Spectrum-monitoring and electronic-warfare field teams need to find a radio transmitter from the air and then see what it is. A mast on a vehicle sees too little over broken ground. The teams want a battery quadcopter drone that only listens and looks. Two people carry it in a vehicle, open it by hand and fly it from stony ground. The buyer's systems house supplies the receiver and the antenna element's artwork, and repairs aircraft in the field.

The maker is a small aircraft firm with assembly, bonding and electronics benches. Within a day's drive it has suppliers for casting, machining, composites, moulding, forming, printing, sheet work, springs, rubber and circuit boards.

| Need | Target or limit |
|---|---|
| Volume | 100 a year |
| Take-off mass | 14.5 kg |
| Flight time | 45 min |
| Supply; mean power in flight | 43.2 V nominal; 1,750 W |
| Full thrust | at least 1.7 times weight |
| Transit size, loose items stowed apart | 1,400 × 400 × 560 mm |
| Antenna elements, given | four, 90° apart, facing outward with nothing in front; each a 152 mm disc needing 60 mm behind it |
| Receiver, given | four coaxial inputs, body 84 × 72 × 24 mm, 12 V |
| Daylight and thermal view | 150° to each side, 25° up, 90° down |
| Clearance under all but legs and feet | 90 mm |
| Landing | survives 1 m/s sideways against a stone |
| Weather | showers and blown dust |
| Safety | all power cut by hand from outside |
| Repair | arm or motor changed without soldering |
| Cost | €20,000 to build, without receiver and cameras; €50,000 for all tooling |

## Design

**What the brief loads**

1. **Two cases size the structure.** Hover needs 14.5 × 9.81 / 4 = 36 N per rotor. The chosen motor gives 7.5 kg, or 74 N, at full thrust. The other case is a foot that drifts into a stone.

**Lift for 45 minutes**

2. **Four 28-inch folding propellers, driven directly.** Ideal hover power falls as diameter grows. With 22-inch blades, 1,750 W becomes 1,750 × 711 / 559 = 2,230 W, and the same packs last 35 minutes. Rotor shafts 859 mm apart leave 148 mm between the tip circles.
3. **The 120 rpm/V motor needs no gearbox.** It gives 2.5 N m at full thrust, so hover takes about 2.5 × 36 / 74 = 1.2 N m, against 1.6 rated. Its own two bearings carry the rotor.
4. **Two 21.6 V, 30 Ah packs in series.** They hold 2 × 21.6 × 30 = 1,296 Wh. One sits ahead of the box's middle and one behind it, so they balance, and each is a 2.65 kg lift.

**Folding into the case**

5. **The arms swing level through 45° and lie lengthwise.** Arms that droop would make the folded aircraft 168 + 480 + 44 = 692 mm tall, over the 560 limit. Swung level, the length is 2 × (90 + 480 + 44) = 1,228 mm.
6. **Arm tubes are 25 × 22 mm carbon.** At the root's collar, 74 N × 432 mm / 614 mm³ gives 52 MPa.
7. **Each hinge is a milled 7075 fork with an 8 mm pin and two bushes.** The moment is 74 × 0.48 = 35.5 N m. The bushes sit 6.5 mm deep in the arm's root, 27 mm apart at the middles of their seats, so each carries 1.3 kN, or 25 MPa on 8 × 6.5 mm.
8. **A tapered, sprung pin removes the play.** Its 7° nose bears on one flank of its seat and wedges the arm against the stop. Each arm folds the way that lets its rotor's reaction press on the same stop.
9. **The frame is two 2 mm plates, 8 mm apart.** Their mid-planes are 10 mm apart, so an arm puts 35.5 / 0.010 = 3.55 kN into each plate. Two 4 mm spring pins pass it on at 220 MPa bearing stress. That calls for 7075 rather than 6061.

**Four outward views for the antennas**

10. **The antenna drums hang under the motors, faces outward.** Under the keel there are 182 mm above the clearance line, so 176 mm drums would fit, but legs and camera would stand in front of them. The price is that each drum sits in its rotor's downwash.
11. **Drums come off by hand for transit.** Four studs seat in keyholes under the drum's weight. It must rise 5 mm to come off, and one thumb screw prevents that.

**Landing on stones**

12. **The legs splay 37.5° and fold 65° inward.** A stop bears a normal landing. A ball lock pin 20 mm from the pivot bears an inward push. A 1 m/s hit is estimated at 4.8 kN on that pin, rated 16 kN in double shear.

**Seeing past its own nose**

13. **The camera ball hangs at the nose on four rubber dampers.** It pans 170° each way and tilts from 30° up to 100° down. A 0.1 kg ball that is 10 mm out of balance needs 0.01 N m; each motor is rated 0.05. Two pins catch the gimbal if the dampers tear.

**Power, leads and air**

14. **A two-pole key on the lid breaks the main lead.** Pulled, it leaves only sunk contacts. Key and whip antenna stand on pylons, so the lid carries no wire.
15. **Each arm is a plug-in unit.** Supply pair, signal and coaxial cable run in the tube, leave the root sideways in a loop, and end in one sealed plug with two screws. The motor has its own three-pole plug.
16. **Air enters through filters in the nose and leaves through the tail's floor.** Cable ducts stand 4 mm above the box's underside, 2 mm above its floor, so water runs to the drain holes first.

**Where the tooling money goes**

17. **Moulds only for the drums and their hangers, and for the foot pads.** Four per aircraft make 400 a year. A mould for the 500 mm box would take much of the €50,000 for 100 shots a year. The box is therefore sintered nylon in three bonded parts, and the lid is formed from sheet in one hollow tool.
18. **One part serves all four corners.** Arm forks are symmetrical, and arm roots are turned over for the other hand.

**Making**

- Laser: frame plates, keel, jack lock plates, thermal pads, gaskets, filters. Both frame plates share one drilling jig for the spring pins.
- Milled 7075: arm and leg forks, arm roots, hubs and caps.
- Turned: latch pins (then hardened and ground), knobs, mount sockets, feet, tilt pin. Motor mounts and leg sockets are turned, then milled.
- Moulded: ASA drum backs and shells, glass-filled nylon hangers, EPDM pads.
- Spun: antenna cavities. Formed from ASA sheet, then routed: lid. Die-cut: foam discs. Coiled: latch springs.
- Sintered nylon: box, tower, masts, pod, gimbal, small holders. Printed ASA: drum rings.
- Etched: power, antenna and feed boards.
- Bought, or supplied by the buyer: motors, speed controllers, blades, tubes, packs, connectors, receiver, radios, computer, cameras, hinge and lock pins, bearings, fasteners.

**Assembly**

1. Stack lower plate, spacers, arm forks and upper plate. Add latches and leg forks, drive the spring pins, then tighten the screws.
2. Press nuts into the keel. Bond the box and screw it through the frame to the keel. Fit power board and arm sockets.
3. Fit the legs, then the arms with motors, drums and propellers.
4. Fit the tower and modules, then radio, downward sensor and gimbal from below.
5. Strap and plug in the packs, close the lid with four thumb screws, and insert the key last.

For service, an arm comes off with its plug's two screws and its hinge pin.

**Check against the brief**

- Mass 14.5 kg: missed. The parts tally is about 15.8 kg without cables. Lighter cells, then thinner box and lid walls, must save 1.3 kg and the cables' weight; cell price and peak current have to be worked out.
- Supply 43.2 V: met, at 2 × 21.6 V. Power 1,750 W: missed; at the tallied mass I estimate 1.8 kW. At 14.5 kg it would be 1.8 × (14.5 / 15.8)^1.5 = 1.6 kW.
- Flight time 45 min: missed. 1,296 Wh / 1,750 W is 44 minutes to empty packs; expect about 40. At 1.6 kW that becomes 40 × 1.8 / 1.6 = 45 minutes, if the lighter cells hold as much. That leaves nothing to spare, so a timed flight must show both power and time.
- Thrust 1.7 times weight: to be tested. The motors' rating gives 30 / 15.8 = 1.9, but the drums in the downwash and the cables' mass take part of that margin.
- Transit size: missed until there is a cradle. The bare aircraft takes about 1,228 × 353 × 505 mm, with drums, key and whip off. The width is over the leg lock handles. Folded, it does not stand on its feet, and only friction holds the blades. A cradle must hold hull and blades; how it does so within 400 × 560 mm, with 47 mm left in width and 55 mm in height, has to be worked out.
- Antennas and receiver: met for fit and spacing, with four 152 mm discs 90° apart, 60 mm behind each, and room for the 84 × 72 × 24 mm receiver. Outward view is missed: a 12 mm steel vent sits in front of each disc's middle, and must move to the drum's back. Radio performance is to be tested.
- Camera angles: met for the travel, 170° each way, 30° up, 100° down, against 150°, 25° and 90°. The view itself is missed in places. Looking up and back, the hull blocks it. Drums, legs and antenna rods cross other parts of it, and the yoke shows at full upward tilt. Where hull, drums, legs or rods hide the target, the flight controller can turn the nose to it; the buyer must say whether that will do. The yoke turns with the camera; whether it stays out of both pictures at 25° up must be checked, and its brow cut back if it doesn't.
- Clearance 90 mm: met under the drums, at 102 mm, but not shown under the identification beacon, which sits on one leg, 163 mm from its pivot. Its 92 mm leaves out pad squash, leg flex and the stop's tolerance, so it must move up the leg, as far as folding allows. Moved 10 mm up, it would clear 92 + 10 × cos 37.5° = 100 mm.
- Stone landing: to be tested. The lock pin has a factor of three, but the same hit is 310 N square to the leg at the foot, and about 275 MPa in the 20 × 18 mm leg tube where its inner spigot ends. The tube's strength there has to be worked out first; if it is too low, the wall must grow.
- Weather: to be tested. Drums and arm plugs are sealed; the box is gasketed and drained.
- Power cut by hand: met. The key cuts all that the packs feed. The identification beacon has a battery of its own and would stay live, so it is a type with a switch, in reach at the open end of its holder.
- Repair without solder: met. The arm has its screwed plug, and the motor's 20 × 8 mm plug passes the mount's 23 × 9 mm slot.
- Cost and tooling: not costed. Sintered housings, few moulds and common corner parts serve them. Both must be priced against €20,000 and €50,000, and the bench hours for 100 a year worked out.
- The thin frame is a trade-off: its first mode is estimated near 13 Hz, so control tuning needs a flight test. That test starts on a tether, and if the frame upsets control it must be stiffened, which adds mass.

The lighter cells, the thinner walls, the moved vents and beacon, and the cradle are not yet in the model that follows. The weight, the vents, the beacon, the cradle, the costing and the checks and tests named above hold up its release. If the weight cannot all be saved, would you rather have a heavier aircraft that flies about 40 minutes, or one of 14.5 kg with fewer cells that flies shorter still?

design.py (build123d, millimetres) builds the pieces and their assembly, and ends with product, the parts list, where each made piece names the folder of its shop programs. Its other words: bodies: what moves as one, the first standing still; joins: how the copies of a body hold; joints: a tree, each at 0 in the pose drawn; stops: copies that meet at the end of a range; springs: their two ends; cables: drawn only; order: each copy with the way it comes from, and how far; show: about six seconds of the product at work; yearly: how many are made in a year; spec: the ratings, loads, sizes and flows of such a product; drives: what moves each axis; tools: tool points with their payload; balances: it walks, flies, swims or balances; tolerances: datums, sizes and fits that matter, by piece. Part 1 of 4:

FILE: design.py
"""Folding radio-sensing quadcopter. The nose, with the camera, points to +y."""

import functools
import math

from build123d import *


# ---- Layout
HINGE_X, HINGE_Y = 120, 90  # the arm pins
ARM = 480  # arm pin to rotor shaft
ARM_Z = 306
ARM_FOLD = 45  # folded, and with its drums taken off, the aircraft is 1228 long
QUARTERS = [(1, 1, 45), (-1, 1, 135), (-1, -1, 225), (1, -1, 315)]  # side, end and heading of each arm
HANDS = [1, -1, 1, -1]  # the way each arm folds and its rotor turns: the rotor's reaction presses the arm on its stop
ROTOR_ANGLES = [25, 15, 20, -10]  # where the blades stand, from +x
PLAY = 0.05  # at a stop
BOND = 0.2  # on the diameter of a bonded seat
EDGE = 0.4  # lead-in and broken edge
CLEAR = {2: 2.4, 3: 3.4, 4: 4.5}  # ISO 273 holes
PITCH = {2: 0.4, 3: 0.5, 4: 0.7}
PILOT, BOSS = 2.3, 7  # for a 2.9 tapping screw in plastic
WEEP = 2.5  # drain holes
INSERT_HOLE, INSERT_L, INSERT_DEEP, INSERT_BOSS = 5.6, 4.7, 6.5, 11  # M4 heat-set insert
PANEL_T, FERRULE_D, THUMB_KNOB, THUMB_THREAD = 2.8, 6.4, (12, 10), 4.6  # a captive M4 thumb screw and the wall that it is pressed into
WALL = 2  # of plastic housings
DRAFT, RIB_DRAFT, SHUT_OFF = 0.6, 1, 3  # of the moulded drums and hangers: deep walls, ribs and bosses, and faces where cavity and core meet

# ---- Centre frame
PLATE_T, FRAME_GAP, KEEL_T = 2, 8, 1.5
LOWER_Z = 274
FORK_Z = LOWER_Z + PLATE_T
UPPER_Z = FORK_Z + FRAME_GAP
DECK_Z = UPPER_Z + PLATE_T
KEEL_Z = LOWER_Z - KEEL_T
PLATE_QUARTER = [(136, 40), (153, 72), (153, 88), (118, 123), (102, 123), (70, 104)]
PLATE_R = 8
PLATE_WINDOW, SIDE_WINDOW, SIDE_WINDOW_X = 60, 28, 110  # small and round: the plates take the frame's twist in shear
FRAME_BOLTS = [(60, 64), (60, 94)]  # through box, plates, spacers and keel
END_BOLT, END_SLOT = (50, 242), 7  # the box grows more than the keel in the heat
SPACER_D, SLEEVE_H, SLEEVE_HOLE = 6, 3, 6.6  # the box's screws tighten on sleeves, and leave its floor room to grow
LARGE_WASHER = (3.2, 9, 0.8)  # ISO 7093 M3
DUCT_D, DUCT_WALL, DUCT_RELIEF, DUCT_TOP = 18.6, 1.2, 20, 4  # tubes lead the cables down through the frame, and stand above any water in the box
KEEL_W, KEEL_L = 146, 508
KEEL_WINDOW_W, KEEL_WINDOWS = 100, [(-183, 112), (63, 74)]  # middle and length of each; the fan blows out through the rear one
CLINCH_HOLE, CLINCH_RELIEF = 4.2, 7.5

# ---- Arm hinge; x runs along the arm from the pin
PIN_D, PIN_FIT = 8, 0.03
BUSH_OD, BUSH_L, BUSH_FLANGE, BUSH_T = 10, 7.5, 15, 1
FORK_BASE, FORK_GAP, FORK_CHEEK = 12, 36, 6
FORK_H = FORK_BASE + FORK_GAP + FORK_CHEEK
FORK_WALL, FORK_BACK = 19, 32  # the back wall's two faces; the front one is the arm's stop
FORK_HALF, FORK_HEEL, FORK_NOSE = 19, 11, 12
FORK_BOLT_X, FORK_BOLT_Y, FORK_EAR = (-14, 12), 24, 6
FORK_BOLTS = [(x, s * FORK_BOLT_Y) for x in FORK_BOLT_X for s in (1, -1)]
DOWEL_D, DOWEL_L, DOWEL_WALL, DOWEL_CHAMFER, DOWEL_SLOT = 4, 20, 0.8, 0.75, 0.48  # ISO 8752 spring pin
DOWELS = [(13, 13), (13, -13)]  # they line up both forks, and pass the arm's moment to the plates; their slots lie along the arm
FORK_ROOT_R = 1
FORK_WINDOW, FORK_WINDOWS = 14, [(-1, 21.5), (-1, -21.5)]  # lightening holes of both forks
CABLE_WAY, FORK_EYE = 20, 20  # into the tube; a lightening hole in the fork's wall
LEAD_ROWS = (4.9, 1.8, -1.8, -4.9)  # coaxial cable, plus, minus and signal lie one above the other, and bend together
LEAD_BEND, LEAD_TURN = (12, -0.5), 45  # here they turn out of the root's side, away from the fold
FAIRLEAD_EYE, FAIRLEAD_W, FAIRLEAD_L, FAIRLEAD_WAY, FAIRLEAD_FLARE = (8.6, 15), 9, 22, (13.4, 4.2), 1.4  # the guide that keeps them off the pin
ROOT_H = FORK_GAP - 2 * BUSH_T - 0.2
ROOT_HALF, ROOT_BLOCK, ROOT_END, ROOT_COLLAR = 17, 18, 48, 30
ROOT_SLOT, ROOT_SLOT_END, ROOT_SEAT = 20, 8, 12
LATCH_R, LATCH_D, LATCH_FIT = 14, 6, 0.04  # a sprung pin behind the hinge pin locks the arm open and folded
LATCH_TAPER, LATCH_CONE = 7, 4.9  # its nose wedges the open arm against its stop, and is too steep to be pushed back
LATCH_SEAT_D, LATCH_WAY_D, LATCH_FOLDED_D = 6.3, 4.6, 6.4  # mouth and throat of the open arm's conical seat; the folded arm's plain hole
LATCH_NOSE, LATCH_COLLAR, LATCH_COLLAR_D, LATCH_TRAVEL = 11.5, 1, 9, 5.5
LATCH_STEM_D, LATCH_STEM, LATCH_THREAD = 4, 9.5, 6
LATCH_RELIEF, LATCH_RELIEF_D = 1, 5.5  # the grinding wheel runs out here
LATCH_BORE, LATCH_BORE_UP, LATCH_BORE_DOWN = 9.2, 7.5, 4.5
LATCH_SPARE = 1.5  # over the collar: the pin rises into it as seat and stop wear
LATCH_Z = FORK_Z + LATCH_BORE_UP - LATCH_SPARE  # top of the collar
SPRING_Z = LOWER_Z - LATCH_BORE_DOWN
SPRING_L = LATCH_Z - LATCH_COLLAR - SPRING_Z
SPRING_OD, SPRING_WIRE, SPRING_COILS, SPRING_FREE = 8, 0.7, 4, 16
KNOB_D, KNOB_NECK, KNOB_H, KNOB_RIM = 14, 7, 12, 4
KNOB_Z = SPRING_Z + LATCH_TRAVEL - LATCH_STEM

# ---- Arm and motor pod; the pod's origin is the middle of the silver mount
TUBE_D, TUBE_BORE = 25, 22
MOUNT_D, MOUNT_H, MOUNT_WALL, MOUNT_TOP = 76, 36, 1.5, 4
MOUNT_SEAT, MOUNT_FLAT = 34.5, 23.5  # the socket's spot face and the inner face behind it
MOUNT_BOLT_R, MOUNT_BOLT_ANGLES, MOUNT_BOLT_DEEP = 31, (65, -65, 150, -150), 8
MOUNT_LOBE_R, MOUNT_LOBE_AT, MOUNT_CORNER = 8, 35, 4.5
SOCKET_D, SOCKET_L, SOCKET_DEEP = 29, 52.5, 45
SOCKET_THREAD, SOCKET_PITCH, SOCKET_NOSE, SOCKET_RELIEF, SOCKET_RELIEF_D = 26, 1, 10, 2, 24.6  # a tube's thread: its eight turns bear more than its neck
TUBE_L = ARM - MOUNT_SEAT - SOCKET_L + SOCKET_DEEP - ROOT_SEAT
MOTOR_D, MOTOR_H, MOTOR_FOOT, MOTOR_WAIST, MOTOR_BASE_H = 88, 31, 70, 62, 12
MOTOR_BOLT_R, PROP_BOLT_R, PROP_PILOT = 25, 10, 12
STATOR_D, STATOR_H, STATOR_SLOTS, MOTOR_SHAFT, MOTOR_TUBE = 81, 10, 36, 12, 26
MOTOR_BEARING, MOTOR_BEARING_Z = (12, 21, 5), (3, 19.5)  # 6801
ESC_SIZE, ESC_BOLT_Y, PAD_T = (26, 44, 12), 17, 1  # it lies between the motor's screws
ESC_Z = MOUNT_H / 2 - MOUNT_TOP - LARGE_WASHER[2]  # its top: it tightens on two washers, and squeezes the pad by a fifth
PHASE_X, PHASE_SLOT, PHASE_STEP, PHASE_HOLE = 24, (23, 9), 6, 2.8  # the motor's leads leave through its foot, and their plug passes this slot
PHASE_PLUG, PHASE_NOSE, PHASE_PLUG_X = (20, 8, 7), (18, 6, 7), 7  # MR60, in the controller's underside

# ---- Propeller
PROP_D = 711  # 28 inch
BLADE_BOLT = 24
HUB_NECK_D, HUB_NECK, HUB_L, HUB_W, HUB_T = 28, 13, 72, 30, 4
BLADE_ROOT_D, BLADE_ROOT_T, BLADE_SHANK = 22, 8, 22
BLADE_BOLT_D, BLADE_BOLT_L, BLADE_BOLT_M, BLADE_BOLT_PITCH, BLADE_BOLT_B = 6, 16, 5, 0.8, 9.5  # ISO 7379 shoulder screw, its nut tightened to 2 N m
BLADE_BOLT_NECK, BLADE_BOLT_NECKW, BLADE_BOLT_RELIEF, BLADE_BOLT_FIT = 3.86, 2.4, 2, 0.025  # its shoulder is ground to f9
BLADE_BOLT_HEAD, BLADE_BOLT_K, BLADE_BOLT_HEX, BLADE_BOLT_SOCKET = 10, 4.5, 3, 2.4
WASHER = (6.2, 20, 0.8)  # nearly as wide as the root, whose flapping moment it bears
WAVE_WASHER, WAVE_SEAT = (6.4, 12, 0.5), (12.5, 0.6)  # DIN 137, 1.6 high when free: it gives the blade its friction
HUB_BLOCK = BLADE_ROOT_T + 2 * WASHER[2] + 0.1
BLADE_BOLT_SEAT = BLADE_BOLT_L - HUB_T - HUB_BLOCK  # the shoulder reaches so far into the hub
HUB_H = HUB_NECK + HUB_T + HUB_BLOCK
BLADE_Z = HUB_NECK + HUB_T + WASHER[2] + BLADE_ROOT_T / 2
BLADE_FOLD = 90
# distance from the bolt, chord, thickness, twist for a pitch of 9.2 inch
BLADE_ROWS = [(10, 20, 7, 0), (24, 21, 7, 1), (45, 33, 7, 15), (75, 51, 6, 20), (110, 58, 5, 15.5), (160, 53, 4.2, 11.5),
              (220, 43, 3.3, 8.7), (280, 31, 2.4, 7), (315, 21, 1.7, 6.3), (PROP_D / 2 - BLADE_BOLT, 10, 1, 6)]

# ---- Antenna drum; its z runs outward from the back face, its x down
DRUM_D, DRUM_L, DRUM_WALL, DRUM_EDGE = 176, 94, 1.6, 2.5
DRUM_X, DRUM_DROP = 5, 116  # back face ahead of the rotor shaft, axis under the arm
BACK_T, BACK_SPIGOT, BACK_RING, BACK_BOSS = 2, 7, 83, 8
DRUM_MOUTH = BACK_T + 0.2
BACK_RIB_X, BACK_RIB_T, BACK_RIB_BREAK, BACK_RIB_END = 27, 2, (35, 42), 76
DRUM_SCREW_R, DRUM_SCREWS, DRUM_SCREW_SINK, RING_H = 80.5, 6, 4, 8
SEAL_BORE, SEAL_CORD, SEAL_Z, SEAL_STEP = 170, 2, 5.5, 4
SCREW_SEAL, JACK_SEAL = (3, 5.6, 0.5), (6.4, 10, 0.5)  # washers that close the holes inside the O-ring
JACK_WELL, JACK_WEB = 13, 1.5  # the jack's nut draws the cavity's floor onto this web
JACK_PLATE, JACK_KEY, JACK_SCREW_X = (38, 12.5, 1), 8.15, 15  # a plate round the jack's hexagon takes the torque of its plug
CAVITY_D, CAVITY_T, CAVITY_R, CAVITY_SCREW_R = 152, 0.5, 3, 55
FOAM_T, LAYERS, FOAM_D, FOAM_SLOT, FOAM_POCKET, FOAM_WINDOW, FOAM_WINDOW_R = 10, 3, 150, (40, 14), 15, 36, 47  # as many absorbers as spacers
CAVITY_H = CAVITY_T + 2 * LAYERS * FOAM_T
RF_BOARD_T, FEED_W, FEED_TIP_W, FEED_NECK, FEED_TAB, FEED_TAB_L = 0.8, 22, 10, 10, 4, 2.5
SMA_D, SMA_PITCH, SMA_AF, SMA_HEX, SMA_L = 6.35, 0.706, 8, 2, 9.5  # SMA, 1/4-36
FEED_L = CAVITY_H - CAVITY_T - SMA_HEX
VENT_D, VENT_HEAD, VENT_L = 6, (12, 3), 7  # its head is a hexagon
HANGER_LID_D, HANGER_LID, HANGER_L, HANGER_BACK, HANGER_R = 74, 4, 70, 34, 4
HANGER_HALF, HANGER_COLUMN, HANGER_CHEEK, HANGER_WAY = 24, 11, 20, (20, 14)
TAIL_HALF, TAIL_BACK, TAIL_L, TAIL_END = 13, 12, 140, 160
HANGER_AXIS = DRUM_DROP - MOUNT_H / 2
STUD_D, STUD_L, STUD_HEAD, STUD_THREAD = 5, 3, (8, 2.5), 4
KEYHOLE_W, KEYHOLE_LIFT = 5.3, 5  # the drum's weight seats four studs in their keyholes; it is lifted out, and the thumb screw only keeps it from rising
HANGER_STUDS, HANGER_LOCK = [(y, z) for z in (29, 57) for y in (16.5, -16.5)], (0, 150)  # across, and down from the mount
PLUG_NUT, PLUG_BODY, PLUG_TAIL, PLUG_SLOT, SMA_GRIP = (10, 30), 6.5, 12, 11, 4.5  # the plug's knurled nut stands out behind the hanger

# ---- Leg; its z runs up the leg from the pivot
LEG_X, LEG_Z, LEG_SPLAY, LEG, LEG_FOLD = 37, 261, 37.5, 312, 65
LEG_TUBE_D, LEG_TUBE_BORE = 20, 18
LEG_PIN_D = 6
LOCK_R, LOCK_ANGLE = 20, 16  # from the pivot, and inward of the leg: a ball lock pin goes through both cheeks and the tongue, or under the folded tongue
LOCK_HOLE, TONGUE_HOLE, TONGUE_HOLE_LAG = 6.05, 6.3, 0.3  # the tongue's is set back by this angle, so that the stop alone bears a landing
LEG_BASE, LEG_CHEEK_X, LEG_CHEEK_L, LEG_CHEEK_R = 6, (27, 52), 39, 8
TONGUE_T, TONGUE_PLAY, LEG_GRIP = 10, 0.1, 24.5  # the last is over both cheeks
LOCK_D, LOCK_GRIP, LOCK_TIP, LOCK_BALL, LOCK_OVER = 6, 25, 7, 2.2, 7
LOCK_SHOULDER, LOCK_HANDLE, LOCK_BUTTON = (10, 2), (18, 13), (6, 3.5)
LEG_HALF, LOCK_SINK = LEG_GRIP / 2, (LOCK_OVER - LOCK_D) / 2
LOCK_FREE = LOCK_GRIP + LOCK_TIP - LEG_HALF + TONGUE_T / 2 + EDGE  # drawn back so far, it has left the tongue and stays in the near cheek
LEG_ROOF = LOWER_Z - LEG_BASE - LEG_Z  # the fork's base stops the tongue at both ends of the fold
LEG_SOCKET_D, LEG_COLLAR, LEG_SEAT, LEG_SPIGOT, LEG_HOLLOW, LEG_HEAD = 24, 28, 37, 35, 13, 10
FOOT_R, FOOT_SEAT, FOOT_SPIGOT, FOOT_STUD_D, FOOT_STUD = 13.5, 9, 20, 12, 7
LEG_TUBE_L = LEG - LEG_SEAT - FOOT_SEAT
BEACON_AT, BEACON_SIZE, BEACON_END, BEACON_RING = 163, (30, 10, 14), 54, 14  # high enough on the leg to clear the ground by 90

# ---- Box and lid
BOX_PLAN = (83, 190, 72.5, 251)  # half width, where the taper starts, half width at the end, half length
LID_PLAN = (89, 190, 71.5, 270)
BAND_PLAN = (92, 190, 74, 273)
BOX_H, RIM_T, SKIRT_Y, PLAN_R = 90, 3, 126, 6
RIB_T, RIB_OUT, SIDE_RIBS, END_RIBS = 3.4, 5, (0, 28, 76, 134, 186, 220), (27, 64)
BOX_SEAM, LAP = 88, 5  # the box is longer than the sintering bed: its three parts, which stack in one build, are bonded on laps
CLIP_W, CLIP_Y, CLIP_Z = 20, (236, 259), (260, 290)
PORT, PORT_Y, PORT_ROWS = (10, 24, 9), 44, (8.25, 2.75, -2.75, -8.25)  # each arm plugs into a socket in the wall: its back, its place, its contacts
PORT_FLANGE, PORT_BOLT, PORT_NOSE, PORT_KEY = (26, 38, 2.5), 9.5, (12, 6), (8, 22, 5)
PORT_LOCK, PORT_EAR, PORT_HOOD = 15, 4, (10, 22, 14)  # two screws hold the plug by its ears
SERVICE_LOOP = [(139, 22), (139, 48)]  # the leads, sleeved in black braid, hang in a loop between plug and arm, which the fold takes up
MAIN_WIRE, ARM_WIRE, THIN_WIRE = 6.5, 3.5, 2.5  # 8 AWG, 12 AWG; coaxial cable and sleeved leads
BAND_Z, BAND_H, BAND_STEP, LID_FIT, LID_WALL, LID_EDGE = 368, 10, 4, 1, 1.8, 5  # the band and its step are routed inside, where the formed wall is thickest
LID_DRAFT = 1.5  # the lid is formed from sheet, in a hollow tool
GASKET_T, GASKET_W = 4, 5  # the band's sloping step sinks 1.7 into its outer edge: some 55 N shut the lid
LID_KNEE, LID_SHOULDER, LID_TOP, LID_TOP_HALF, LID_TOP_END = 408, 436, 474, 72, 138
LID_RIBS = [(-170, 446), (-57, 456), (0, 456), (57, 456), (170, 446)]  # place and top of each
BEAD_R, BEAD_H = 3.6, 1.5  # the ribs are hollow beads
LID_PANEL, LID_PANEL_TOP = (38, 1.2), 400  # raised, between the middle ribs of each end
LID_SCREW_Y, LID_SCREW_Z, LID_TAB = 105, 356, 20  # the tabs are bonded on the band, in a jig that seats in its routed step
VENT_Y, FLOOR_VENT_Y, VENT_W, VENTS, FILTER = 257.5, 214, 11, [(-39, 18), (0, 48), (39, 18)], (102, 15, 3)  # air enters the nose under the lid's overhang and over the keel
GROMMET_HOLE, GROMMET_BORE, GROMMET_T = 12, 8, 1.5
LOOP_X, LOOP_Y, LOOP_PITCH, LOOP_TOP, LOOP_PLUG = 36, 70, 40, 546, (18, 44)  # middle of the arming key's two poles; its grip
ARMING, ARMING_DEEP, ARMING_FLANGE, ARMING_BAR, ARMING_PIN = (54, 14), 24, (64, 24, 2), 10, (7, 14)  # the key's socket
WHIP_X, WHIP_Y, WHIP_D, WHIP_L, WHIP_LEAN = -17, -70, 8, 50, 27
PYLON_GASKET, PYLON_SQUEEZED, PYLON_D, PYLON_CAP, WHIP_HOLE = 6, 4.5, 16, 20, 12  # key and whip stand on pylons and pass through the lid, which carries no wire

# ---- Inside the box, heights from its underside
PACK, PACK_Y, PACK_Z, PACK_FIT = (142, 76, 122), 122, 10, 0.5  # six nested rows of six 21700 cells; their tops lie under the satellite antennas
POLE_X, POLE_Y = -12, 98  # each pack's socket is at its inner edge, so that no lead lies over it once its plug is pulled
POLE_PITCH, DATA_X, PACK_SOCKET, PACK_PLUG, PACK_KEY = 8, 9, (30, 18, 4), (28, 22, 12), (22, 11, 9)  # keyed, with two sunk poles and four data contacts
RAIL_XS, WELL_H, LEDGE_W, GUIDE_H = (32, 50), 84, 12, 22  # each pack stands between two bulkheads
ARCH, AIR_SLOT = (60, 66), (6, 40)  # air and leads pass them here
STRAP_W, STRAP_T, STRAP_BAR, STRAP_Z = 20, 1.2, 5, 72
POST_H = 10  # under the board
WEEPS = [(76, 150), (64, 240)]
BOARD, BOARD_BOLTS = (64, 136, 1.6), [(27, 19), (27, 62)]
XT60_X, XT60_Y, XT60_PITCH, XT60_PIN, XT60_HOLE = 21, 34, 7.2, 2.4, 2.7  # XT60PW-F; plus lies on the flat side of the key
XT60_BODY, XT60_FACE, XT60_NOSE = (9.5, 15.5, 8), 7.65, 7.7  # its face lies so far ahead of its pins
XT60_LUG_X, XT60_LUG_PITCH, XT60_LUG, XT60_SLOT = 6, 13.5, (1.2, 0.4), (1.7, 0.6)  # two soldered lugs take the force of plugging
XT60_PLUG_L = 16
MAIN_XS, MAIN_Y, MAIN_HOLE = (16, 4), 52, 4.2  # the pack leads, plus and minus, are soldered in here
SIGNAL_Y, UPRIGHT_X, UPRIGHT_Y, MOTOR_SOCKET, END_X = 50, -12, 50, (12, -55.5), 16  # the small sockets on the board
TOWER_HALF, TOWER_T, TOWER_FEET, TOWER_RIB, TOWER_RIB_Y = 80.5, 3, [(75, 29), (75, 75)], (2.5, 14), 36  # a deck from wall to wall and bulkhead to bulkhead
TOWER_WAY, TOWER_WAY_Y, TOWER_WINDOW = (136, 21), 48.5, (20, 46)
TOWER_HATCH, TOWER_HATCH_X = (28, 60), 56  # fingers reach the receiver's ports through these
TOWER_Z = WELL_H + TOWER_T
PYLON_Z = LID_TOP - LID_WALL - PYLON_SQUEEZED - DECK_Z  # under the gaskets
RECEIVER, RECEIVER_BOLT, RECEIVER_PORT_Y = (84, 72, 24), (35, 29), 11
RECEIVER_Z = WELL_H - TOWER_T  # it hangs under the deck
RECEIVER_FINS, RECEIVER_FIN_PITCH, RECEIVER_FIN_T = 16, 5, 1.2
SMALL_FAN, SMALL_FAN_T, SMALL_FAN_BORE, SMALL_FAN_BOLT, SMALL_FAN_DROP = 40, 10, 38, 16, 12  # it blows up into these fins, and out of their ends to the deck's ways
PILOT_PLATE, PILOT_CASE, PILOT_BOLT = (64, 44, 2.5), (38, 44, 18), (25, 15)
DAMPER_D, DAMPER_H, DAMPER_TAP = 10, 12, 5.2
MODULE, MODULE_Y, MODULE_Z, MODULE_BOLT, MODULE_EAR = (96, 68, 24), 208, 40, (54, 20), 2.5
FIN_H, FAN, FAN_T, FAN_BORE, FAN_BOLT, FAN_DROP, GRILLE = 10, 60, 20, 57, 25, 14, (5, 7)  # the fan draws the box's air through the computer's fins, and out through the floor
MAST_Y, MAST_D, MAST_H, MAST_BOLT, MAST_FLANGE, MAST_WINDOW, NAV_D, NAV_H = 192, 16, 69, 15, 3, (24, 8), 48, 14
COMPASS, COMPASS_AT = (30, 14, 8), (27, -257)  # on the tail's rim, as far as can be from the main leads

# ---- Under the keel
POD_Y, POD_L, POD_HALF, POD_H, POD_BEVEL, POD_BOLT = -80, 84, 50, 20, 12, (43, 34)
POD_SEAT, POD_SINK = 4, 6.4  # pod and sensor housing are screwed on from below
RADIO, RADIO_Y, RADIO_BOLT = (44, 68, 13), -78, 30
ROD_D, ROD_L, ROD_Y, ROD_LEAN, ROD_FROM, ROD_SEAT = 19, 145, -64, 46, (30, -8), 46
ROD_BOSS, ROD_BORE, ROD_FLOOR, ROD_STUD, ROD_NUT = 27, 22, 3, 10, (16, 5)
SENSOR_W, SENSOR_H, SENSOR_BOLT, SENSOR_BODY, SENSOR_LENS = 40, 38, 14.5, (30, 20), (26, 14)

# ---- Gimbal; its origin is the middle of the ball
GIMBAL_Y, GIMBAL_Z, BALL_R, BALL_HALF, BALL_SPLIT, BALL_FACE, BALL_MOUTH = 191, 204, 33, 26, 17.5, 23.5, 53.8
YOKE_GAP, YOKE_SKIRT, YOKE_FLOOR, YOKE_H, YOKE_CHEEK_R = 1, 26, 37, 52, 19
TILT_UP, YOKE_BROW = 30, 36
GIMBAL_BOLT, GIMBAL_PLATE = 25, 2.5  # four M3 on a square of 50
GIMBAL_TOP = KEEL_Z - DAMPER_H - GIMBAL_Z
GIMBAL_DAMPER_TAP = 4
CATCH_Y, CATCH_L, CATCH_WASHER = 43, 18, (3.2, 15, 1)  # two anti-drop pins pass through ears of the gimbal's base
CATCH_EAR, CATCH_HOLE, CATCH_TRAVEL = (16, 4), 10, 3.5  # they touch only when the dampers have given so much, down or up
SERVO_D, SERVO_H, SERVO_END, SERVO_STATOR_R, SERVO_ROTOR_R, SERVO_SEAT = 28, 22, 3, 9.5, 8, 1.5
SERVO_ENCODER, SERVO_STACK, SERVO_TURNS = 4, (22, 8), 1.5  # encoder and slip ring; the stator's stack and its end turns
DOME_TOP = YOKE_FLOOR + SERVO_H + SERVO_SEAT + 2  # the base rises over the pan motor
TILT_BEARING, TILT_SEAT, TILT_PIN_HEAD = (15, 24, 5), 24.04, (20, 1.5)  # 6802, bonded into a bored seat
CAMERA, CAMERA_X, CAMERA_Z, LENS_D, LENS_L, PANE_D, PANE_T = (20, 18, 20), -9, 10.5, 14, 12.5, 16, 1  # beside the tilt motor
CONTROLLER, CONTROLLER_WINDOW = (30, 30, 5), 37  # it lies on the dome, under a window of the keel

ON = (Align.CENTER, Align.CENTER, Align.MIN)
UNDER = (Align.CENTER, Align.CENTER, Align.MAX)
CUT = Mode.SUBTRACT


def polar(r, angle):
    return (r * math.cos(math.radians(angle)), r * math.sin(math.radians(angle)))


def slope(run, angle=DRAFT):
    return run * math.tan(math.radians(angle))


def four(x, y):
    return [(x, y), (-x, y), (-x, -y), (x, -y)]


def all_round(quarter):
    """A polygon that is symmetric about both axes, from its corners in the first quarter."""
    half = quarter + [(-x, y) for x, y in reversed(quarter)]
    return half + [(-x, -y) for x, y in half]


def aim(at, way):
    """A place whose z points along way."""
    return Plane(at, z_dir=way).location


def section(*points):
    """The half section (r, z) of a turned piece."""
    with BuildSketch(Plane.XZ) as half:
        Polygon(*points, align=None)
    return half.sketch


FLIP = Rot(180, 0, 0)
CORNERS = [Pos(x * HINGE_X, y * HINGE_Y, 0) * Rot(0, 0, a) for x, y, a in QUARTERS]
PLATE_DOWELS = [tuple((corner * Pos(at)).position)[:2] for corner in CORNERS for at in DOWELS]
MOUNT_BOLTS = [polar(MOUNT_BOLT_R, a) for a in MOUNT_BOLT_ANGLES]
MOTOR_BOLTS = [polar(MOTOR_BOLT_R, 45 + 90 * k) for k in range(4)]
PROP_BOLTS = [polar(PROP_BOLT_R, 45 + 90 * k) for k in range(4)]
ESC_BOLTS = [(0, ESC_BOLT_Y), (0, -ESC_BOLT_Y)]
PHASES = [(PHASE_X, y) for y in (-PHASE_STEP, 0, PHASE_STEP)]
BLADE_BOLTS = [(BLADE_BOLT, 0), (-BLADE_BOLT, 0)]
LATCH_AT, LATCH_FOLDED = polar(LATCH_R, 180), polar(LATCH_R, 180 - ARM_FOLD)
LATCH_GRIP = LATCH_D - LATCH_FIT - 2 * slope(ARM_Z - ROOT_H / 2 - (LATCH_Z + LATCH_NOSE - LATCH_CONE), LATCH_TAPER)  # the nose, at the seat's mouth
LATCH_SEAT = (-LATCH_R, (LATCH_GRIP - LATCH_SEAT_D) / 2)  # set aside, so that the nose bears only on the flank that turns the arm onto its stop
TONGUE_LOCK = polar(LOCK_R, -90 - LOCK_ANGLE - TONGUE_HOLE_LAG)
LOCK_AT = Vector(LEG_X, 0, LEG_Z - LOWER_Z) + Vector(0, 0, -LOCK_R).rotate(Axis.Y, LOCK_ANGLE - LEG_SPLAY)
FOAM_WINDOWS = [polar(FOAM_WINDOW_R, 30 + 60 * k) for k in range(6)]
RIM_SCREWS = [polar(DRUM_SCREW_R, 30 + k * 360 / DRUM_SCREWS) for k in range(DRUM_SCREWS)]
CAVITY_SCREWS = [polar(CAVITY_SCREW_R, 60 + 120 * k) for k in range(3)]
JACK_SCREWS = [(JACK_SCREW_X, 0), (-JACK_SCREW_X, 0)]
DRUM_INSERTS = [(z - HANGER_AXIS, y) for y, z in HANGER_STUDS + [HANGER_LOCK]]
SPACERS = [p for bolt in FRAME_BOLTS for p in four(*bolt)]
POD_BOLTS = [(x, POD_Y + y) for x, y in four(*POD_BOLT)]
RADIO_BOLTS = [(0, RADIO_Y + RADIO_BOLT), (0, RADIO_Y - RADIO_BOLT)]
SENSOR_BOLTS = [(SENSOR_BOLT, SENSOR_BOLT), (-SENSOR_BOLT, -SENSOR_BOLT)]
CATCHES = [(0, CATCH_Y), (0, -CATCH_Y)]
KEEL_NUTS = POD_BOLTS + SENSOR_BOLTS + RADIO_BOLTS + [(x, GIMBAL_Y + y) for x, y in CATCHES]
DUCTS = [(0, RADIO_Y), (0, 0), (0, GIMBAL_Y)]  # to the radio, the downward sensor and the gimbal
GIMBAL_BOLTS = four(GIMBAL_BOLT, GIMBAL_BOLT)
STATOR_BOLTS = [polar(SERVO_STATOR_R, 45 + 90 * k) for k in range(4)]
ROTOR_BOLTS = [polar(SERVO_ROTOR_R, 45 + 90 * k) for k in range(4)]
BOARD_HOLES = [p for bolt in BOARD_BOLTS for p in four(*bolt)]
TOWER_BOLTS = [p for foot in TOWER_FEET for p in four(*foot)]
MAINS = [(x, MAIN_Y) for x in MAIN_XS]
LOOP_POLES = [(LOOP_PITCH / 2, 0), (-LOOP_PITCH / 2, 0)]
ARMING_BOLTS = [(x, ARMING[1] / 2, -ARMING_DEEP / 2) for x in (8, -8)]
XT60_PINS = [(x, y + s * XT60_PITCH / 2) for x, y in four(XT60_X, XT60_Y) for s in (1, -1)]
XT60_LUGS = [(x, y + s * XT60_LUG_PITCH / 2) for x, y in four(XT60_X + XT60_LUG_X, XT60_Y) for s in (1, -1)]
PORT_BOLTS, PORT_LOCKS = [(PORT_BOLT, 0), (-PORT_BOLT, 0)], [(0, PORT_LOCK), (0, -PORT_LOCK)]
MAST_BOLTS = [(x, MAST_Y - MODULE_Y) for x in (MAST_BOLT, -MAST_BOLT)]
ROD_AXES = [aim((s * ROD_FROM[0], ROD_Y, ROD_FROM[1]), Vector(0, 0, -1).rotate(Axis.Y, -s * ROD_LEAN)) for s in (1, -1)]


# ---------------------------------------------------------------- Centre frame
def fork_outline():
    """The arm fork above its flange, seen from above."""
    nose = polar(FORK_NOSE, 69)
    with BuildSketch() as outline:
        with BuildLine():
            Polyline(nose, (-FORK_WALL, FORK_HALF), (-FORK_BACK + FORK_HALF - FORK_HEEL, FORK_HALF), (-FORK_BACK, FORK_HEEL), (-FORK_BACK, 0))
            RadiusArc((FORK_NOSE, 0), nose, -FORK_NOSE)
            mirror(about=Plane.XZ)
        make_face()
    return outline.sketch


def frame_plate(upper, drilled=True):
    fork = offset(fork_outline(), 0.4)
    with BuildPart() as plate:
        with BuildSketch() as flat:
            Polygon(*all_round(PLATE_QUARTER), align=None)
            fillet(flat.vertices(), PLATE_R)
            Circle(PLATE_WINDOW / 2, mode=CUT)
            with Locations((SIDE_WINDOW_X, 0), (-SIDE_WINDOW_X, 0)):
                Circle(SIDE_WINDOW / 2, mode=CUT)
            with Locations(*SPACERS):
                Circle(CLEAR[3] / 2, mode=CUT)
            with Locations(DUCTS[0]):
                Circle(DUCT_RELIEF / 2, mode=CUT)
            if not upper:
                with Locations(*POD_BOLTS[:2], RADIO_BOLTS[0]):
                    Circle(CLINCH_RELIEF / 2, mode=CUT)
            if drilled:
                with Locations(*PLATE_DOWELS):
                    Circle(DOWEL_D / 2, mode=CUT)
            with Locations(*CORNERS):
                with Locations(*FORK_BOLTS):
                    Circle(CLEAR[4] / 2, mode=CUT)
                if upper:
                    add(fork, mode=CUT)
                else:
                    Circle(PIN_D / 2 + 0.25, mode=CUT)
                    with Locations((-LATCH_R, 0)):
                        Circle(LATCH_BORE / 2 + 0.4, mode=CUT)
        extrude(amount=PLATE_T)
    return plate.part


def make_upper_plate():
    return frame_plate(upper=True)


def make_lower_plate():
    return frame_plate(upper=False)


def make_keel():
    with BuildPart() as keel:
        with BuildSketch():
            RectangleRounded(KEEL_W, KEEL_L, PLATE_R)
            for y, long in KEEL_WINDOWS:
                with Locations((0, y)):
                    RectangleRounded(KEEL_WINDOW_W, long, PLATE_R, mode=CUT)
            with Locations(*SPACERS, *KEEL_NUTS):
                Circle(CLINCH_HOLE / 2, mode=CUT)
            with Locations(*four(*END_BOLT)):
                SlotOverall(END_SLOT, CLEAR[3], rotation=90, mode=CUT)
            with Locations(*[(x, GIMBAL_Y + y) for x, y in GIMBAL_BOLTS]):
                Circle(CLEAR[3] / 2, mode=CUT)
            with Locations(*DUCTS[:2]):
                Circle(DUCT_RELIEF / 2, mode=CUT)
            with Locations(DUCTS[2]):
                RectangleRounded(CONTROLLER_WINDOW, CONTROLLER_WINDOW, 4, mode=CUT)
        extrude(amount=KEEL_T)
    return keel.part


# ---------------------------------------------------------------- Arm hinge
def fork_flange():
    with BuildSketch() as flange:
        half = [(FORK_BOLT_X[1] + FORK_EAR, FORK_BOLT_Y + FORK_EAR), (FORK_BOLT_X[0] - FORK_EAR, FORK_BOLT_Y + FORK_EAR), (-FORK_BACK, FORK_HEEL + 5)]
        Polygon(*half, *[(x, -y) for x, y in reversed(half)], align=None)
        fillet(flange.vertices(), FORK_EAR - 1)
    return flange.sketch


def make_arm_fork():
    flange, outline = fork_flange(), fork_outline()
    with BuildPart() as fork:
        extrude(flange, FRAME_GAP, dir=(0, 0, 1))
        extrude(outline, FORK_H, dir=(0, 0, 1))
        with BuildSketch(Plane.XZ):
            with Locations((-FORK_WALL, FORK_BASE)):
                RectangleRounded(2 * FORK_BACK, FORK_GAP, FORK_ROOT_R, align=Align.MIN)
        extrude(amount=FORK_BOLT_Y, both=True, mode=CUT)
        with Locations(aim((-FORK_WALL, 0, ARM_Z - FORK_Z), (-1, 0, 0))):
            Cylinder(FORK_EYE / 2, FORK_BACK, align=ON, mode=CUT)
        with Locations((0, 0, FORK_H)):
            CounterSinkHole(PIN_D / 2, PIN_D / 2 + EDGE, counter_sink_angle=90)
        with Locations(*FORK_BOLTS):
            Cylinder(CLEAR[4] / 2, FRAME_GAP, align=ON, mode=CUT)
        with Locations(*DOWELS):
            Cylinder(DOWEL_D / 2, FRAME_GAP, align=ON, mode=CUT)
        with Locations(*FORK_WINDOWS):
            Cylinder(FORK_WINDOW / 2, FRAME_GAP, align=ON, mode=CUT)
        with Locations((-LATCH_R, 0)):
            Cylinder(LATCH_D / 2, FORK_BASE + 1, align=ON, mode=CUT)
            Cylinder(LATCH_BORE / 2, LATCH_BORE_UP, align=ON, mode=CUT)
    return fork.part


def root_outline():
    """The heel's corner lies on the fork's wall when the arm is open, the slanted flat when it is folded."""
    r = FORK_WALL - PLAY
    turn = polar(FORK_WALL, 180 - ARM_FOLD)  # this flat is too short to have play
    with BuildSketch() as outline:
        with BuildLine():
            Polyline((-r, 0), (-FORK_WALL, -ROOT_HALF), (ROOT_BLOCK, -ROOT_HALF), (ROOT_BLOCK, ROOT_HALF),
                     (turn[0] + (ROOT_HALF - turn[1]) * math.tan(math.radians(ARM_FOLD)), ROOT_HALF), turn)
            RadiusArc(turn, (-r, 0), -r)
        make_face()
    return outline.sketch


def make_arm_root():
    """The same above and below, so that it is turned over for the arms that fold the other way."""
    outline, bore = root_outline(), (TUBE_D + BOND) / 2
    with BuildPart() as root:
        extrude(outline, ROOT_H / 2, both=True)
        with Locations(aim((ROOT_BLOCK, 0, 0), (1, 0, 0))):
            Cylinder(ROOT_COLLAR / 2, ROOT_END - ROOT_BLOCK, align=ON)
        with Locations(aim((ROOT_END, 0, 0), (1, 0, 0))):
            CounterSinkHole(bore, bore + EDGE, ROOT_END - ROOT_SEAT, 90)
            Hole(CABLE_WAY / 2, ROOT_END)
        with Locations((ROOT_SLOT_END, 0, 0)):
            Box(2 * FORK_WALL, 3 * ROOT_HALF, ROOT_SLOT, align=(Align.MAX, Align.CENTER, Align.CENTER), mode=CUT)
        with Locations(Pos(0, 0, ROOT_H / 2), FLIP * Pos(0, 0, ROOT_H / 2)):
            CounterSinkHole(BUSH_OD / 2, BUSH_OD / 2 + BUSH_T, ROOT_H / 2, 90)  # clears the bend of the bush's flange
        with Locations(LATCH_FOLDED):
            Cylinder(LATCH_FOLDED_D / 2, ROOT_H, mode=CUT)
        with Locations(*[Pos(LATCH_SEAT) * side * Pos(0, 0, ROOT_H / 2) for side in (Location(), FLIP)]):
            CounterSinkHole(LATCH_WAY_D / 2, LATCH_SEAT_D / 2, ROOT_H / 2, 2 * LATCH_TAPER)
    return root.part


LEAD_MOUTH = Pos(LEAD_BEND) * Rot(0, 0, 180 + LEAD_TURN) * Pos(FAIRLEAD_L, 0) * Rot(0, 90, 0)


def make_cable_guide():
    """It sleeves the arm's pin and closes the tube. The leads are potted in it with silicone, which takes their strain"""
    (bore, eye), (high, wide) = FAIRLEAD_EYE, FAIRLEAD_WAY
    with BuildPart() as guide:
        with BuildSketch():
            Circle(eye / 2)
            with Locations(Pos(LEAD_BEND) * Rot(0, 0, 180 + LEAD_TURN)):
                Rectangle(FAIRLEAD_L, FAIRLEAD_W, align=(Align.MIN, Align.CENTER))
            with Locations((ROOT_SLOT_END, 0)):
                Rectangle(ROOT_SLOT_END - bore / 2, CABLE_WAY + 2, align=(Align.MAX, Align.CENTER))
                Rectangle(ROOT_END, ROOT_END, align=(Align.MIN, Align.CENTER), mode=CUT)
            Circle(bore / 2, mode=CUT)
        extrude(amount=ROOT_SLOT / 2 - 0.15, both=True)
        with BuildSketch(Plane(LEAD_MOUTH)):
            SlotOverall(high, wide)
        extrude(amount=-FAIRLEAD_L, mode=CUT)
        with BuildSketch(Plane(LEAD_MOUTH)):
            SlotOverall(high + 2 * FAIRLEAD_FLARE, wide + 2 * FAIRLEAD_FLARE)
        extrude(amount=-2 * FAIRLEAD_FLARE, taper=30, mode=CUT)
    return guide.part


def latch_pin(stock):
    """The nose has this stock until the pin is hardened and ground."""
    r, collar, stem, neck = (LATCH_D - LATCH_FIT) / 2, LATCH_COLLAR_D / 2, LATCH_STEM_D / 2, LATCH_RELIEF_D / 2
    shoulder = SPRING_Z + LATCH_TRAVEL - LATCH_Z  # meets the leg fork when the knob is pulled
    seat = shoulder - LATCH_STEM
    tip = r - slope(LATCH_CONE, LATCH_TAPER) + stock
    half = section((0, LATCH_NOSE), (tip - EDGE, LATCH_NOSE), (tip + slope(EDGE, LATCH_TAPER), LATCH_NOSE - EDGE), (r + stock, LATCH_NOSE - LATCH_CONE),
                   (r + stock, LATCH_RELIEF), (neck, LATCH_RELIEF), (neck, 0),
                   (collar, 0), (collar, -LATCH_COLLAR), (r, -LATCH_COLLAR), (r, shoulder), (stem, shoulder), (stem, seat), (1.15, seat), (1.15, seat - 1),
                   (1.5, seat - 1), (1.5, seat - LATCH_THREAD + EDGE), (1.5 - EDGE, seat - LATCH_THREAD), (0, seat - LATCH_THREAD))
    with BuildPart() as pin:
        revolve(half, Axis.Z)
    return pin.part


def make_latch_pin():
    return latch_pin(0)


def make_latch_knob():
    r, neck = KNOB_D / 2, KNOB_NECK / 2
    half = section((1.5, 0), (neck, 0), (neck, KNOB_RIM + 2 - KNOB_H), (r, KNOB_RIM - KNOB_H), (r, EDGE - KNOB_H), (r - EDGE, -KNOB_H), (1.5, -KNOB_H))
    with BuildPart() as knob:
        revolve(half, Axis.Z)
    return knob.part


def ring(bore, outside, length):
    """Tubes, washers, spacers, bearing rings and the room of a spring."""
    with BuildPart() as part:
        Cylinder(outside / 2, length, align=ON)
        Cylinder(bore / 2, length, align=ON, mode=CUT)
    return part.part


def make_latch_spring():
    return ring(SPRING_OD - 2 * SPRING_WIRE, SPRING_OD, SPRING_L)


# ---------------------------------------------------------------- Motor pod
def make_mount_socket():
    r, thread, bore, neck = SOCKET_D / 2, SOCKET_THREAD / 2, (TUBE_D + BOND) / 2, SOCKET_RELIEF_D / 2
    half = section((TUBE_BORE / 2, -SOCKET_NOSE), (thread - 0.7, -SOCKET_NOSE), (thread, 0.7 - SOCKET_NOSE), (thread, -SOCKET_RELIEF), (neck, -SOCKET_RELIEF),
                   (neck, 0), (r, 0), (r, SOCKET_L - EDGE), (r - EDGE, SOCKET_L), (bore + EDGE, SOCKET_L), (bore, SOCKET_L - EDGE),
                   (bore, SOCKET_L - SOCKET_DEEP), (TUBE_BORE / 2, SOCKET_L - SOCKET_DEEP))
    with BuildPart() as socket:
        revolve(half, Axis.Z)
    return socket.part


def mount_pocket(inset=0):
    with BuildSketch() as pocket:
        Circle(MOUNT_D / 2 - MOUNT_WALL - inset)
        with Locations((inset - MOUNT_FLAT, 0)):
            Rectangle(MOUNT_D, MOUNT_D, align=(Align.MAX, Align.CENTER), mode=CUT)
        with Locations(*[polar(MOUNT_LOBE_AT, a) for a in MOUNT_BOLT_ANGLES[:2]]):
            Circle(MOUNT_LOBE_R + inset, mode=CUT)
        fillet([v for v in pocket.vertices() if abs(v.Y) > 1], MOUNT_CORNER - inset)
    return pocket.sketch


def make_motor_mount():
    pocket, low, ceiling = mount_pocket(), -MOUNT_H / 2, MOUNT_H / 2 - MOUNT_TOP
    with BuildPart() as mount:
        Cylinder(MOUNT_D / 2, MOUNT_H)
        chamfer(mount.edges().filter_by(GeomType.CIRCLE), EDGE)
        extrude(Pos(0, 0, low) * pocket, ceiling - low, dir=(0, 0, 1), mode=CUT)
        with Locations(aim((-MOUNT_SEAT, 0, 0), (-1, 0, 0))):
            Cylinder(SOCKET_D / 2 + 0.5, MOUNT_D, align=ON, mode=CUT)
            Cylinder(SOCKET_THREAD / 2, MOUNT_SEAT - MOUNT_FLAT, align=UNDER, mode=CUT)
        with Locations(*[Pos(x, y, ceiling) * FLIP for x, y in MOTOR_BOLTS]):
            CounterSinkHole(CLEAR[4] / 2, 4.5, MOUNT_TOP, 90)
        with Locations(*[(x, y, ceiling) for x, y in ESC_BOLTS]):
            Cylinder(1.5, MOUNT_TOP, align=ON, mode=CUT)
        with Locations(*[(x, y, low) for x, y in MOUNT_BOLTS]):
            Cylinder(1.5, MOUNT_BOLT_DEEP, align=ON, mode=CUT)
        with BuildSketch(Plane.XY.offset(ceiling)):
            with Locations((PHASE_X, 0)):
                SlotOverall(*PHASE_SLOT, rotation=90)
        extrude(amount=MOUNT_TOP, mode=CUT)
    return mount.part


def make_motor_base():
    seat, (low, high) = MOTOR_BEARING[1] / 2, MOTOR_BEARING_Z
    top, wide = high + MOTOR_BEARING[2], low + MOTOR_BEARING[2]
    half = section((seat, 0), (MOTOR_FOOT / 2, 0), (MOTOR_FOOT / 2, 2), (MOTOR_WAIST / 2, MOTOR_BASE_H), (MOTOR_WAIST / 2 - 2, MOTOR_BASE_H),
                   (MOTOR_WAIST / 2 - 2, wide), (MOTOR_TUBE / 2, wide), (MOTOR_TUBE / 2, top), (seat, top), (seat, high), (seat - 1, high),
                   (seat - 1, wide), (seat, wide))
    with BuildPart() as base:
        revolve(half, Axis.Z)
        with Locations(*MOTOR_BOLTS):
            Cylinder(2, wide, align=ON, mode=CUT)
        with Locations(*PHASES):
            Cylinder(PHASE_HOLE / 2, wide, align=ON, mode=CUT)
    return base.part


def make_motor_windings():
    with BuildPart() as stator:
        with Locations((0, 0, MOTOR_BASE_H + 8)):
            Cylinder(STATOR_D / 2, STATOR_H)
            Cylinder(STATOR_D / 2 - 1.5, STATOR_H + 4)
            Cylinder(STATOR_D / 2 - 12, STATOR_H + 4, mode=CUT)
            Cylinder(STATOR_D / 2 - 12, 4)  # the web to the bearing tube
            Cylinder(MOTOR_TUBE / 2, STATOR_H, mode=CUT)
            with PolarLocations(STATOR_D / 2 - 4, STATOR_SLOTS):
                Box(10, 1, MOTOR_H, mode=CUT)
    return stator.part

def make_motor_bell():
    r, gap, shaft, boss = MOTOR_D / 2, STATOR_D / 2 + 0.3, MOTOR_SHAFT / 2 - 0.02, HUB_NECK_D / 2 + 1
    under, over = MOTOR_BEARING_Z[0] - 0.1, MOTOR_BEARING_Z[1] + MOTOR_BEARING[2] + 0.1
    half = section((4, 1), (7.5, 1), (7.5, under), (shaft, under), (shaft, over), (7.5, over), (7.5, over + 0.4), (boss, over + 0.4), (boss, MOTOR_H - 3),
                   (gap, MOTOR_H - 3), (gap, MOTOR_BASE_H + 1), (r, MOTOR_BASE_H + 1), (r, MOTOR_H - 2.5), (r - 2, MOTOR_H - 0.5), (boss, MOTOR_H - 0.5),
                   (boss, MOTOR_H), (PROP_PILOT / 2 - 0.05, MOTOR_H), (PROP_PILOT / 2 - 0.05, MOTOR_H + 2), (4, MOTOR_H + 2))
    with BuildPart() as bell:
        revolve(half, Axis.Z)
        with BuildSketch(Plane.XY.offset(MOTOR_H)):
            with PolarLocations((boss + gap) / 2 + 1, 6):
                RectangleRounded(16, 17, 5)  # air windows
        extrude(amount=-3, mode=CUT)
        with Locations(*[(x, y, MOTOR_H) for x, y in PROP_BOLTS]):
            Cylinder(1.5, 5.5, align=UNDER, mode=CUT)
    return bell.part


def phase_key(size, grow=0):
    """The outline of an MR60: round at one end, square at the other."""
    long, wide = size[0] + 2 * grow, size[1] + 2 * grow
    with BuildSketch() as key:
        Rectangle(wide, long)
        fillet(key.vertices().group_by(Axis.Y)[-1], wide / 2 - 0.5)
        fillet(key.vertices().group_by(Axis.Y)[0], 1.5)
    return key.sketch


def make_speed_controller():
    socket = Pos(PHASE_PLUG_X, 0, -ESC_SIZE[2]) * phase_key(PHASE_NOSE)
    with BuildPart() as case:
        with BuildSketch():
            RectangleRounded(*ESC_SIZE[:2], 3)
            with Locations(*ESC_BOLTS):
                Circle(CLEAR[3] / 2, mode=CUT)
        extrude(amount=-ESC_SIZE[2])
        extrude(socket, PHASE_NOSE[2] + 0.5, dir=(0, 0, 1), mode=CUT)
    return case.part


def make_motor_plug():
    body, nose = phase_key(PHASE_PLUG), phase_key(PHASE_NOSE, 0.02)
    with BuildPart() as plug:
        extrude(body, PHASE_PLUG[2], dir=(0, 0, -1))
        extrude(nose, PHASE_NOSE[2], dir=(0, 0, 1))
    return plug.part


def make_thermal_pad():
    with BuildPart() as pad:
        with BuildSketch():
            RectangleRounded(*ESC_SIZE[:2], 3)
            with Locations(*[(x, 1.5 * y) for x, y in ESC_BOLTS]):
                SlotCenterToCenter(ESC_BOLT_Y, LARGE_WASHER[1] + 1, rotation=90, mode=CUT)
        extrude(amount=PAD_T)
    return pad.part


# ---------------------------------------------------------------- Propeller
def make_propeller_hub():
    with BuildPart() as hub:
        Cylinder(HUB_NECK_D / 2, HUB_NECK, align=ON)
        with BuildSketch(Plane.XY.offset(HUB_NECK)):
            SlotOverall(HUB_L, HUB_W)
        extrude(amount=HUB_T)
        with Locations((0, 0, HUB_H)):
            Box(2 * (BLADE_BOLT - PLAY) - BLADE_ROOT_D, HUB_W, HUB_BLOCK, align=UNDER)  # stops the folded blades
        with Locations(FLIP):
            CounterSinkHole(PROP_PILOT / 2, PROP_PILOT / 2 + EDGE, counter_sink_angle=90)
        with Locations(*PROP_BOLTS):
            Hole(CLEAR[3] / 2)
        with Locations(*[(x, y, HUB_NECK + HUB_T) for x, y in BLADE_BOLTS]):
            CounterBoreHole(BLADE_BOLT_M / 2 + 0.05, BLADE_BOLT_D / 2, BLADE_BOLT_SEAT, HUB_T)
    return hub.part


def make_hub_cap():
    with BuildPart() as cap:
        with BuildSketch():
            SlotOverall(HUB_L, HUB_W)
            with Locations(*PROP_BOLTS):
                Circle(CLEAR[3] / 2, mode=CUT)
            with Locations(*BLADE_BOLTS):
                Circle(BLADE_BOLT_D / 2, mode=CUT)
        extrude(amount=HUB_T)
        with Locations(*BLADE_BOLTS):
            Cylinder(WAVE_SEAT[0] / 2, WAVE_SEAT[1], align=ON, mode=CUT)
        chamfer(cap.faces().sort_by(Axis.Z)[-1].outer_wire().edges(), 1)
    return cap.part


def blade(hand):
    """hand 1 turns anticlockwise seen from above: its leading edge is raised on the +y side."""
    with BuildPart() as part:
        for x, chord, thick, twist in BLADE_ROWS:
            foil = min(twist / 6, 1)  # an oval at the shank, a cambered aerofoil further out
            with BuildSketch(Plane.YZ.offset(x).rotated((hand * twist, 0, 0))):
                with BuildLine():
                    for side in (1, -1):
                        turns = [math.radians(a) for a in range(0, 181, 30)]
                        Spline(*[(hand * chord / 2 * math.cos(t), side * thick / 2 * math.sin(t) * (1 + 0.5 * foil * math.cos(t)) + 0.04 * foil * chord * math.sin(t) ** 2)
                                 for t in turns])
                make_face()
        loft()
        with BuildSketch():
            Circle(BLADE_ROOT_D / 2)
            Rectangle(BLADE_SHANK, BLADE_ROOT_D, align=(Align.MIN, Align.CENTER))
            Circle(BLADE_BOLT_D / 2 + 0.02, mode=CUT)  # the bore of its bonded bush
        extrude(amount=BLADE_ROOT_T / 2, both=True)
    return part.part


def make_blade_ccw():
    return blade(1)


def make_blade_cw():
    return blade(-1)


# ---------------------------------------------------------------- Antenna drum
def hanger_channel(inset):
    """The column and its tail, which stand back from the flange; with an inset, the way of the coaxial cable in them."""
    with BuildPart() as channel:
        for half, top, low, back in ((HANGER_COLUMN, HANGER_LID if inset else 1, HANGER_L, HANGER_BACK), (HANGER_COLUMN - 2, HANGER_L - 10, TAIL_L, TAIL_BACK)):
            with BuildSketch(Plane.YZ.offset(DRUM_X)):
                with Locations((0, -top)):
                    Rectangle(2 * (half - inset), low - inset - top, align=(Align.CENTER, Align.MAX))
            extrude(amount=inset - DRUM_X - back, taper=RIB_DRAFT)
            if back == HANGER_BACK:
                fillet(channel.edges().group_by(Axis.X)[0].filter_by(Axis.Z), HANGER_R - inset)
            split(bisect_by=Plane((DRUM_X, 0, inset - low), z_dir=(slope(1, SHUT_OFF), 0, 1)))
    return channel.part


def hanger_slot():
    """Opens the tail's back and the column's floor for the plug and its cable."""
    top, low = HANGER_L - 2 * WALL - PLUG_SLOT / 2, HANGER_AXIS + PLUG_SLOT / 2 + EDGE
    with BuildPart() as slot:
        with BuildSketch(Plane.YZ.offset(DRUM_X)):
            with Locations((0, -(top + low) / 2)):
                SlotOverall(low - top, PLUG_SLOT + 2 * EDGE, rotation=90)
        extrude(amount=WALL - DRUM_X - HANGER_BACK, taper=RIB_DRAFT)
    return slot.part


def hanger_lid_side(reach):
    """The lid seen from the side: its underside is drafted both ways from the parting."""
    with BuildSketch(Plane.XZ) as side:
        Polygon((-reach, reach), (-reach, slope(reach + DRUM_X) - HANGER_LID), (DRUM_X, -HANGER_LID), (reach, slope(reach - DRUM_X) - HANGER_LID), (reach, reach), align=None)
    return side.sketch


def make_drum_hanger():
    side, channel, hollow, slot = hanger_lid_side(HANGER_LID_D), hanger_channel(0), hanger_channel(WALL), hanger_slot()
    pilot = mount_pocket(0.3) - mount_pocket(0.3 + WALL)
    hang, seated = (Align.CENTER, Align.MAX), KEYHOLE_LIFT - (KEYHOLE_W - STUD_D) / 2  # each stud lies on its slot's lower end
    with BuildPart() as hanger:
        Cylinder(HANGER_LID_D / 2, HANGER_LID, align=UNDER)
        extrude(side, HANGER_LID_D, both=True, mode=Mode.INTERSECT)
        extrude(pilot, 1.5, dir=(0, 0, 1))
        with BuildSketch(Plane.YZ.offset(DRUM_X)):
            Rectangle(2 * HANGER_HALF, HANGER_L, align=hang)
            with Locations((0, -1)):
                RectangleRounded(2 * TAIL_HALF, TAIL_END - 1, 6, align=hang)
        extrude(amount=-PANEL_T)
        with BuildSketch(Plane.YZ.offset(DRUM_X - PANEL_T)):
            with Locations(*[(s * (HANGER_HALF - 1.1), -1) for s in (1, -1)]):
                Rectangle(2.2, HANGER_L - 1, align=hang)
        extrude(amount=PANEL_T - DRUM_X - HANGER_CHEEK, taper=RIB_DRAFT)
        add(channel)
        add([hollow, slot], mode=CUT)
        Box(*HANGER_WAY, 2 * HANGER_LID, align=(Align.MAX, Align.CENTER, Align.MAX), mode=CUT)
        with Locations(*MOUNT_BOLTS):
            Cylinder(CLEAR[3] / 2, 2 * HANGER_LID, mode=CUT)
        with BuildSketch(Plane.YZ.offset(DRUM_X)):
            with Locations(*[(y, KEYHOLE_LIFT - z) for y, z in HANGER_STUDS]):
                Circle(STUD_HEAD[0] / 2 + 0.3)
                with Locations((0, -seated / 2)):
                    SlotCenterToCenter(seated, KEYHOLE_W, rotation=90)
            with Locations((HANGER_LOCK[0], -HANGER_LOCK[1])):
                Circle(FERRULE_D / 2)
        extrude(amount=-PANEL_T, mode=CUT)
    return hanger.part


def make_drum_back():
    r, pilot, land = DRUM_D / 2, DRUM_D / 2 - DRUM_WALL - 0.2, DRUM_D / 2 - DRUM_WALL - 0.78 * SEAL_CORD
    well, web, hole = JACK_WELL / 2, BACK_BOSS - JACK_WEB, SMA_D / 2 + 0.15
    half = section((well + 0.2, 0), (r - 0.8, 0), (r, 0.8), (r, BACK_T), (pilot, BACK_T), (pilot - 0.05, SEAL_STEP), (land, SEAL_STEP), (land - 0.05, BACK_SPIGOT - EDGE),
                   (land - EDGE, BACK_SPIGOT), (BACK_RING, BACK_SPIGOT), (BACK_RING - 0.2, BACK_T), (well + 2, BACK_T), (well + 1.8, BACK_BOSS),
                   (hole, BACK_BOSS), (hole, web), (well, web))
    with BuildPart() as back:
        revolve(half, Axis.Z)
        for points, d, top in ((RIM_SCREWS, 8.4, BACK_SPIGOT), (DRUM_INSERTS, INSERT_BOSS, BACK_BOSS), (CAVITY_SCREWS + JACK_SCREWS, BOSS, BACK_BOSS)):
            with BuildSketch(Plane.XY.offset(BACK_T)):
                with Locations(*points):
                    Circle(d / 2)
            extrude(amount=top - BACK_T, taper=RIB_DRAFT)
        with BuildSketch(Plane.XY.offset(BACK_T)):
            with PolarLocations((BACK_RING + well + 2) / 2, 6):
                Rectangle(BACK_RING - well, 1.3)
        extrude(amount=BACK_SPIGOT - BACK_T - 1, taper=RIB_DRAFT)
        # outer ribs, which also place the hanger
        for x, inner in ((-BACK_RIB_X, HANGER_HALF), (BACK_RIB_X, TAIL_HALF)):
            for start, end in ((inner + 0.3, BACK_RIB_BREAK[0]), (BACK_RIB_BREAK[1], BACK_RIB_END)):
                with Locations(*[(x, s * (start + end) / 2) for s in (1, -1)]):
                    Box(BACK_RIB_T, end - start, BACK_RIB_T, align=UNDER)
        with Locations(*RIM_SCREWS):
            Cone(3, 2.9, DRUM_SCREW_SINK, align=ON, mode=CUT)
            Cone(1.7, 1.55, BACK_SPIGOT, align=ON, mode=CUT)
        with Locations(*DRUM_INSERTS):
            Cone(INSERT_HOLE / 2, INSERT_HOLE / 2 - slope(INSERT_DEEP), INSERT_DEEP, align=ON, mode=CUT)
        with Locations(*[(x, y, BACK_BOSS) for x, y in CAVITY_SCREWS + JACK_SCREWS]):
            Hole(PILOT / 2, BACK_BOSS - 1.2)
    return back.part


def drum_body(inset):
    with BuildPart() as body:
        with BuildSketch(Plane.XY.offset(DRUM_MOUTH)):
            Circle(DRUM_D / 2 - inset)
        extrude(amount=DRUM_L - DRUM_MOUTH - inset, taper=DRAFT)
        fillet(body.edges().group_by(Axis.Z)[-1], DRUM_EDGE - inset)
    return body.part


def make_drum_shell():
    outer, room, r = drum_body(0), drum_body(DRUM_WALL), DRUM_D / 2 - DRUM_WALL
    with BuildPart() as shell:
        add(outer)
        add(room, mode=CUT)
        with Locations((0, 0, DRUM_MOUTH)):
            Cone(r + 0.5, r - 0.5, 2, align=ON, mode=CUT)  # leads the O-ring in
        Hole(VENT_D / 2 + 0.2)
    return shell.part
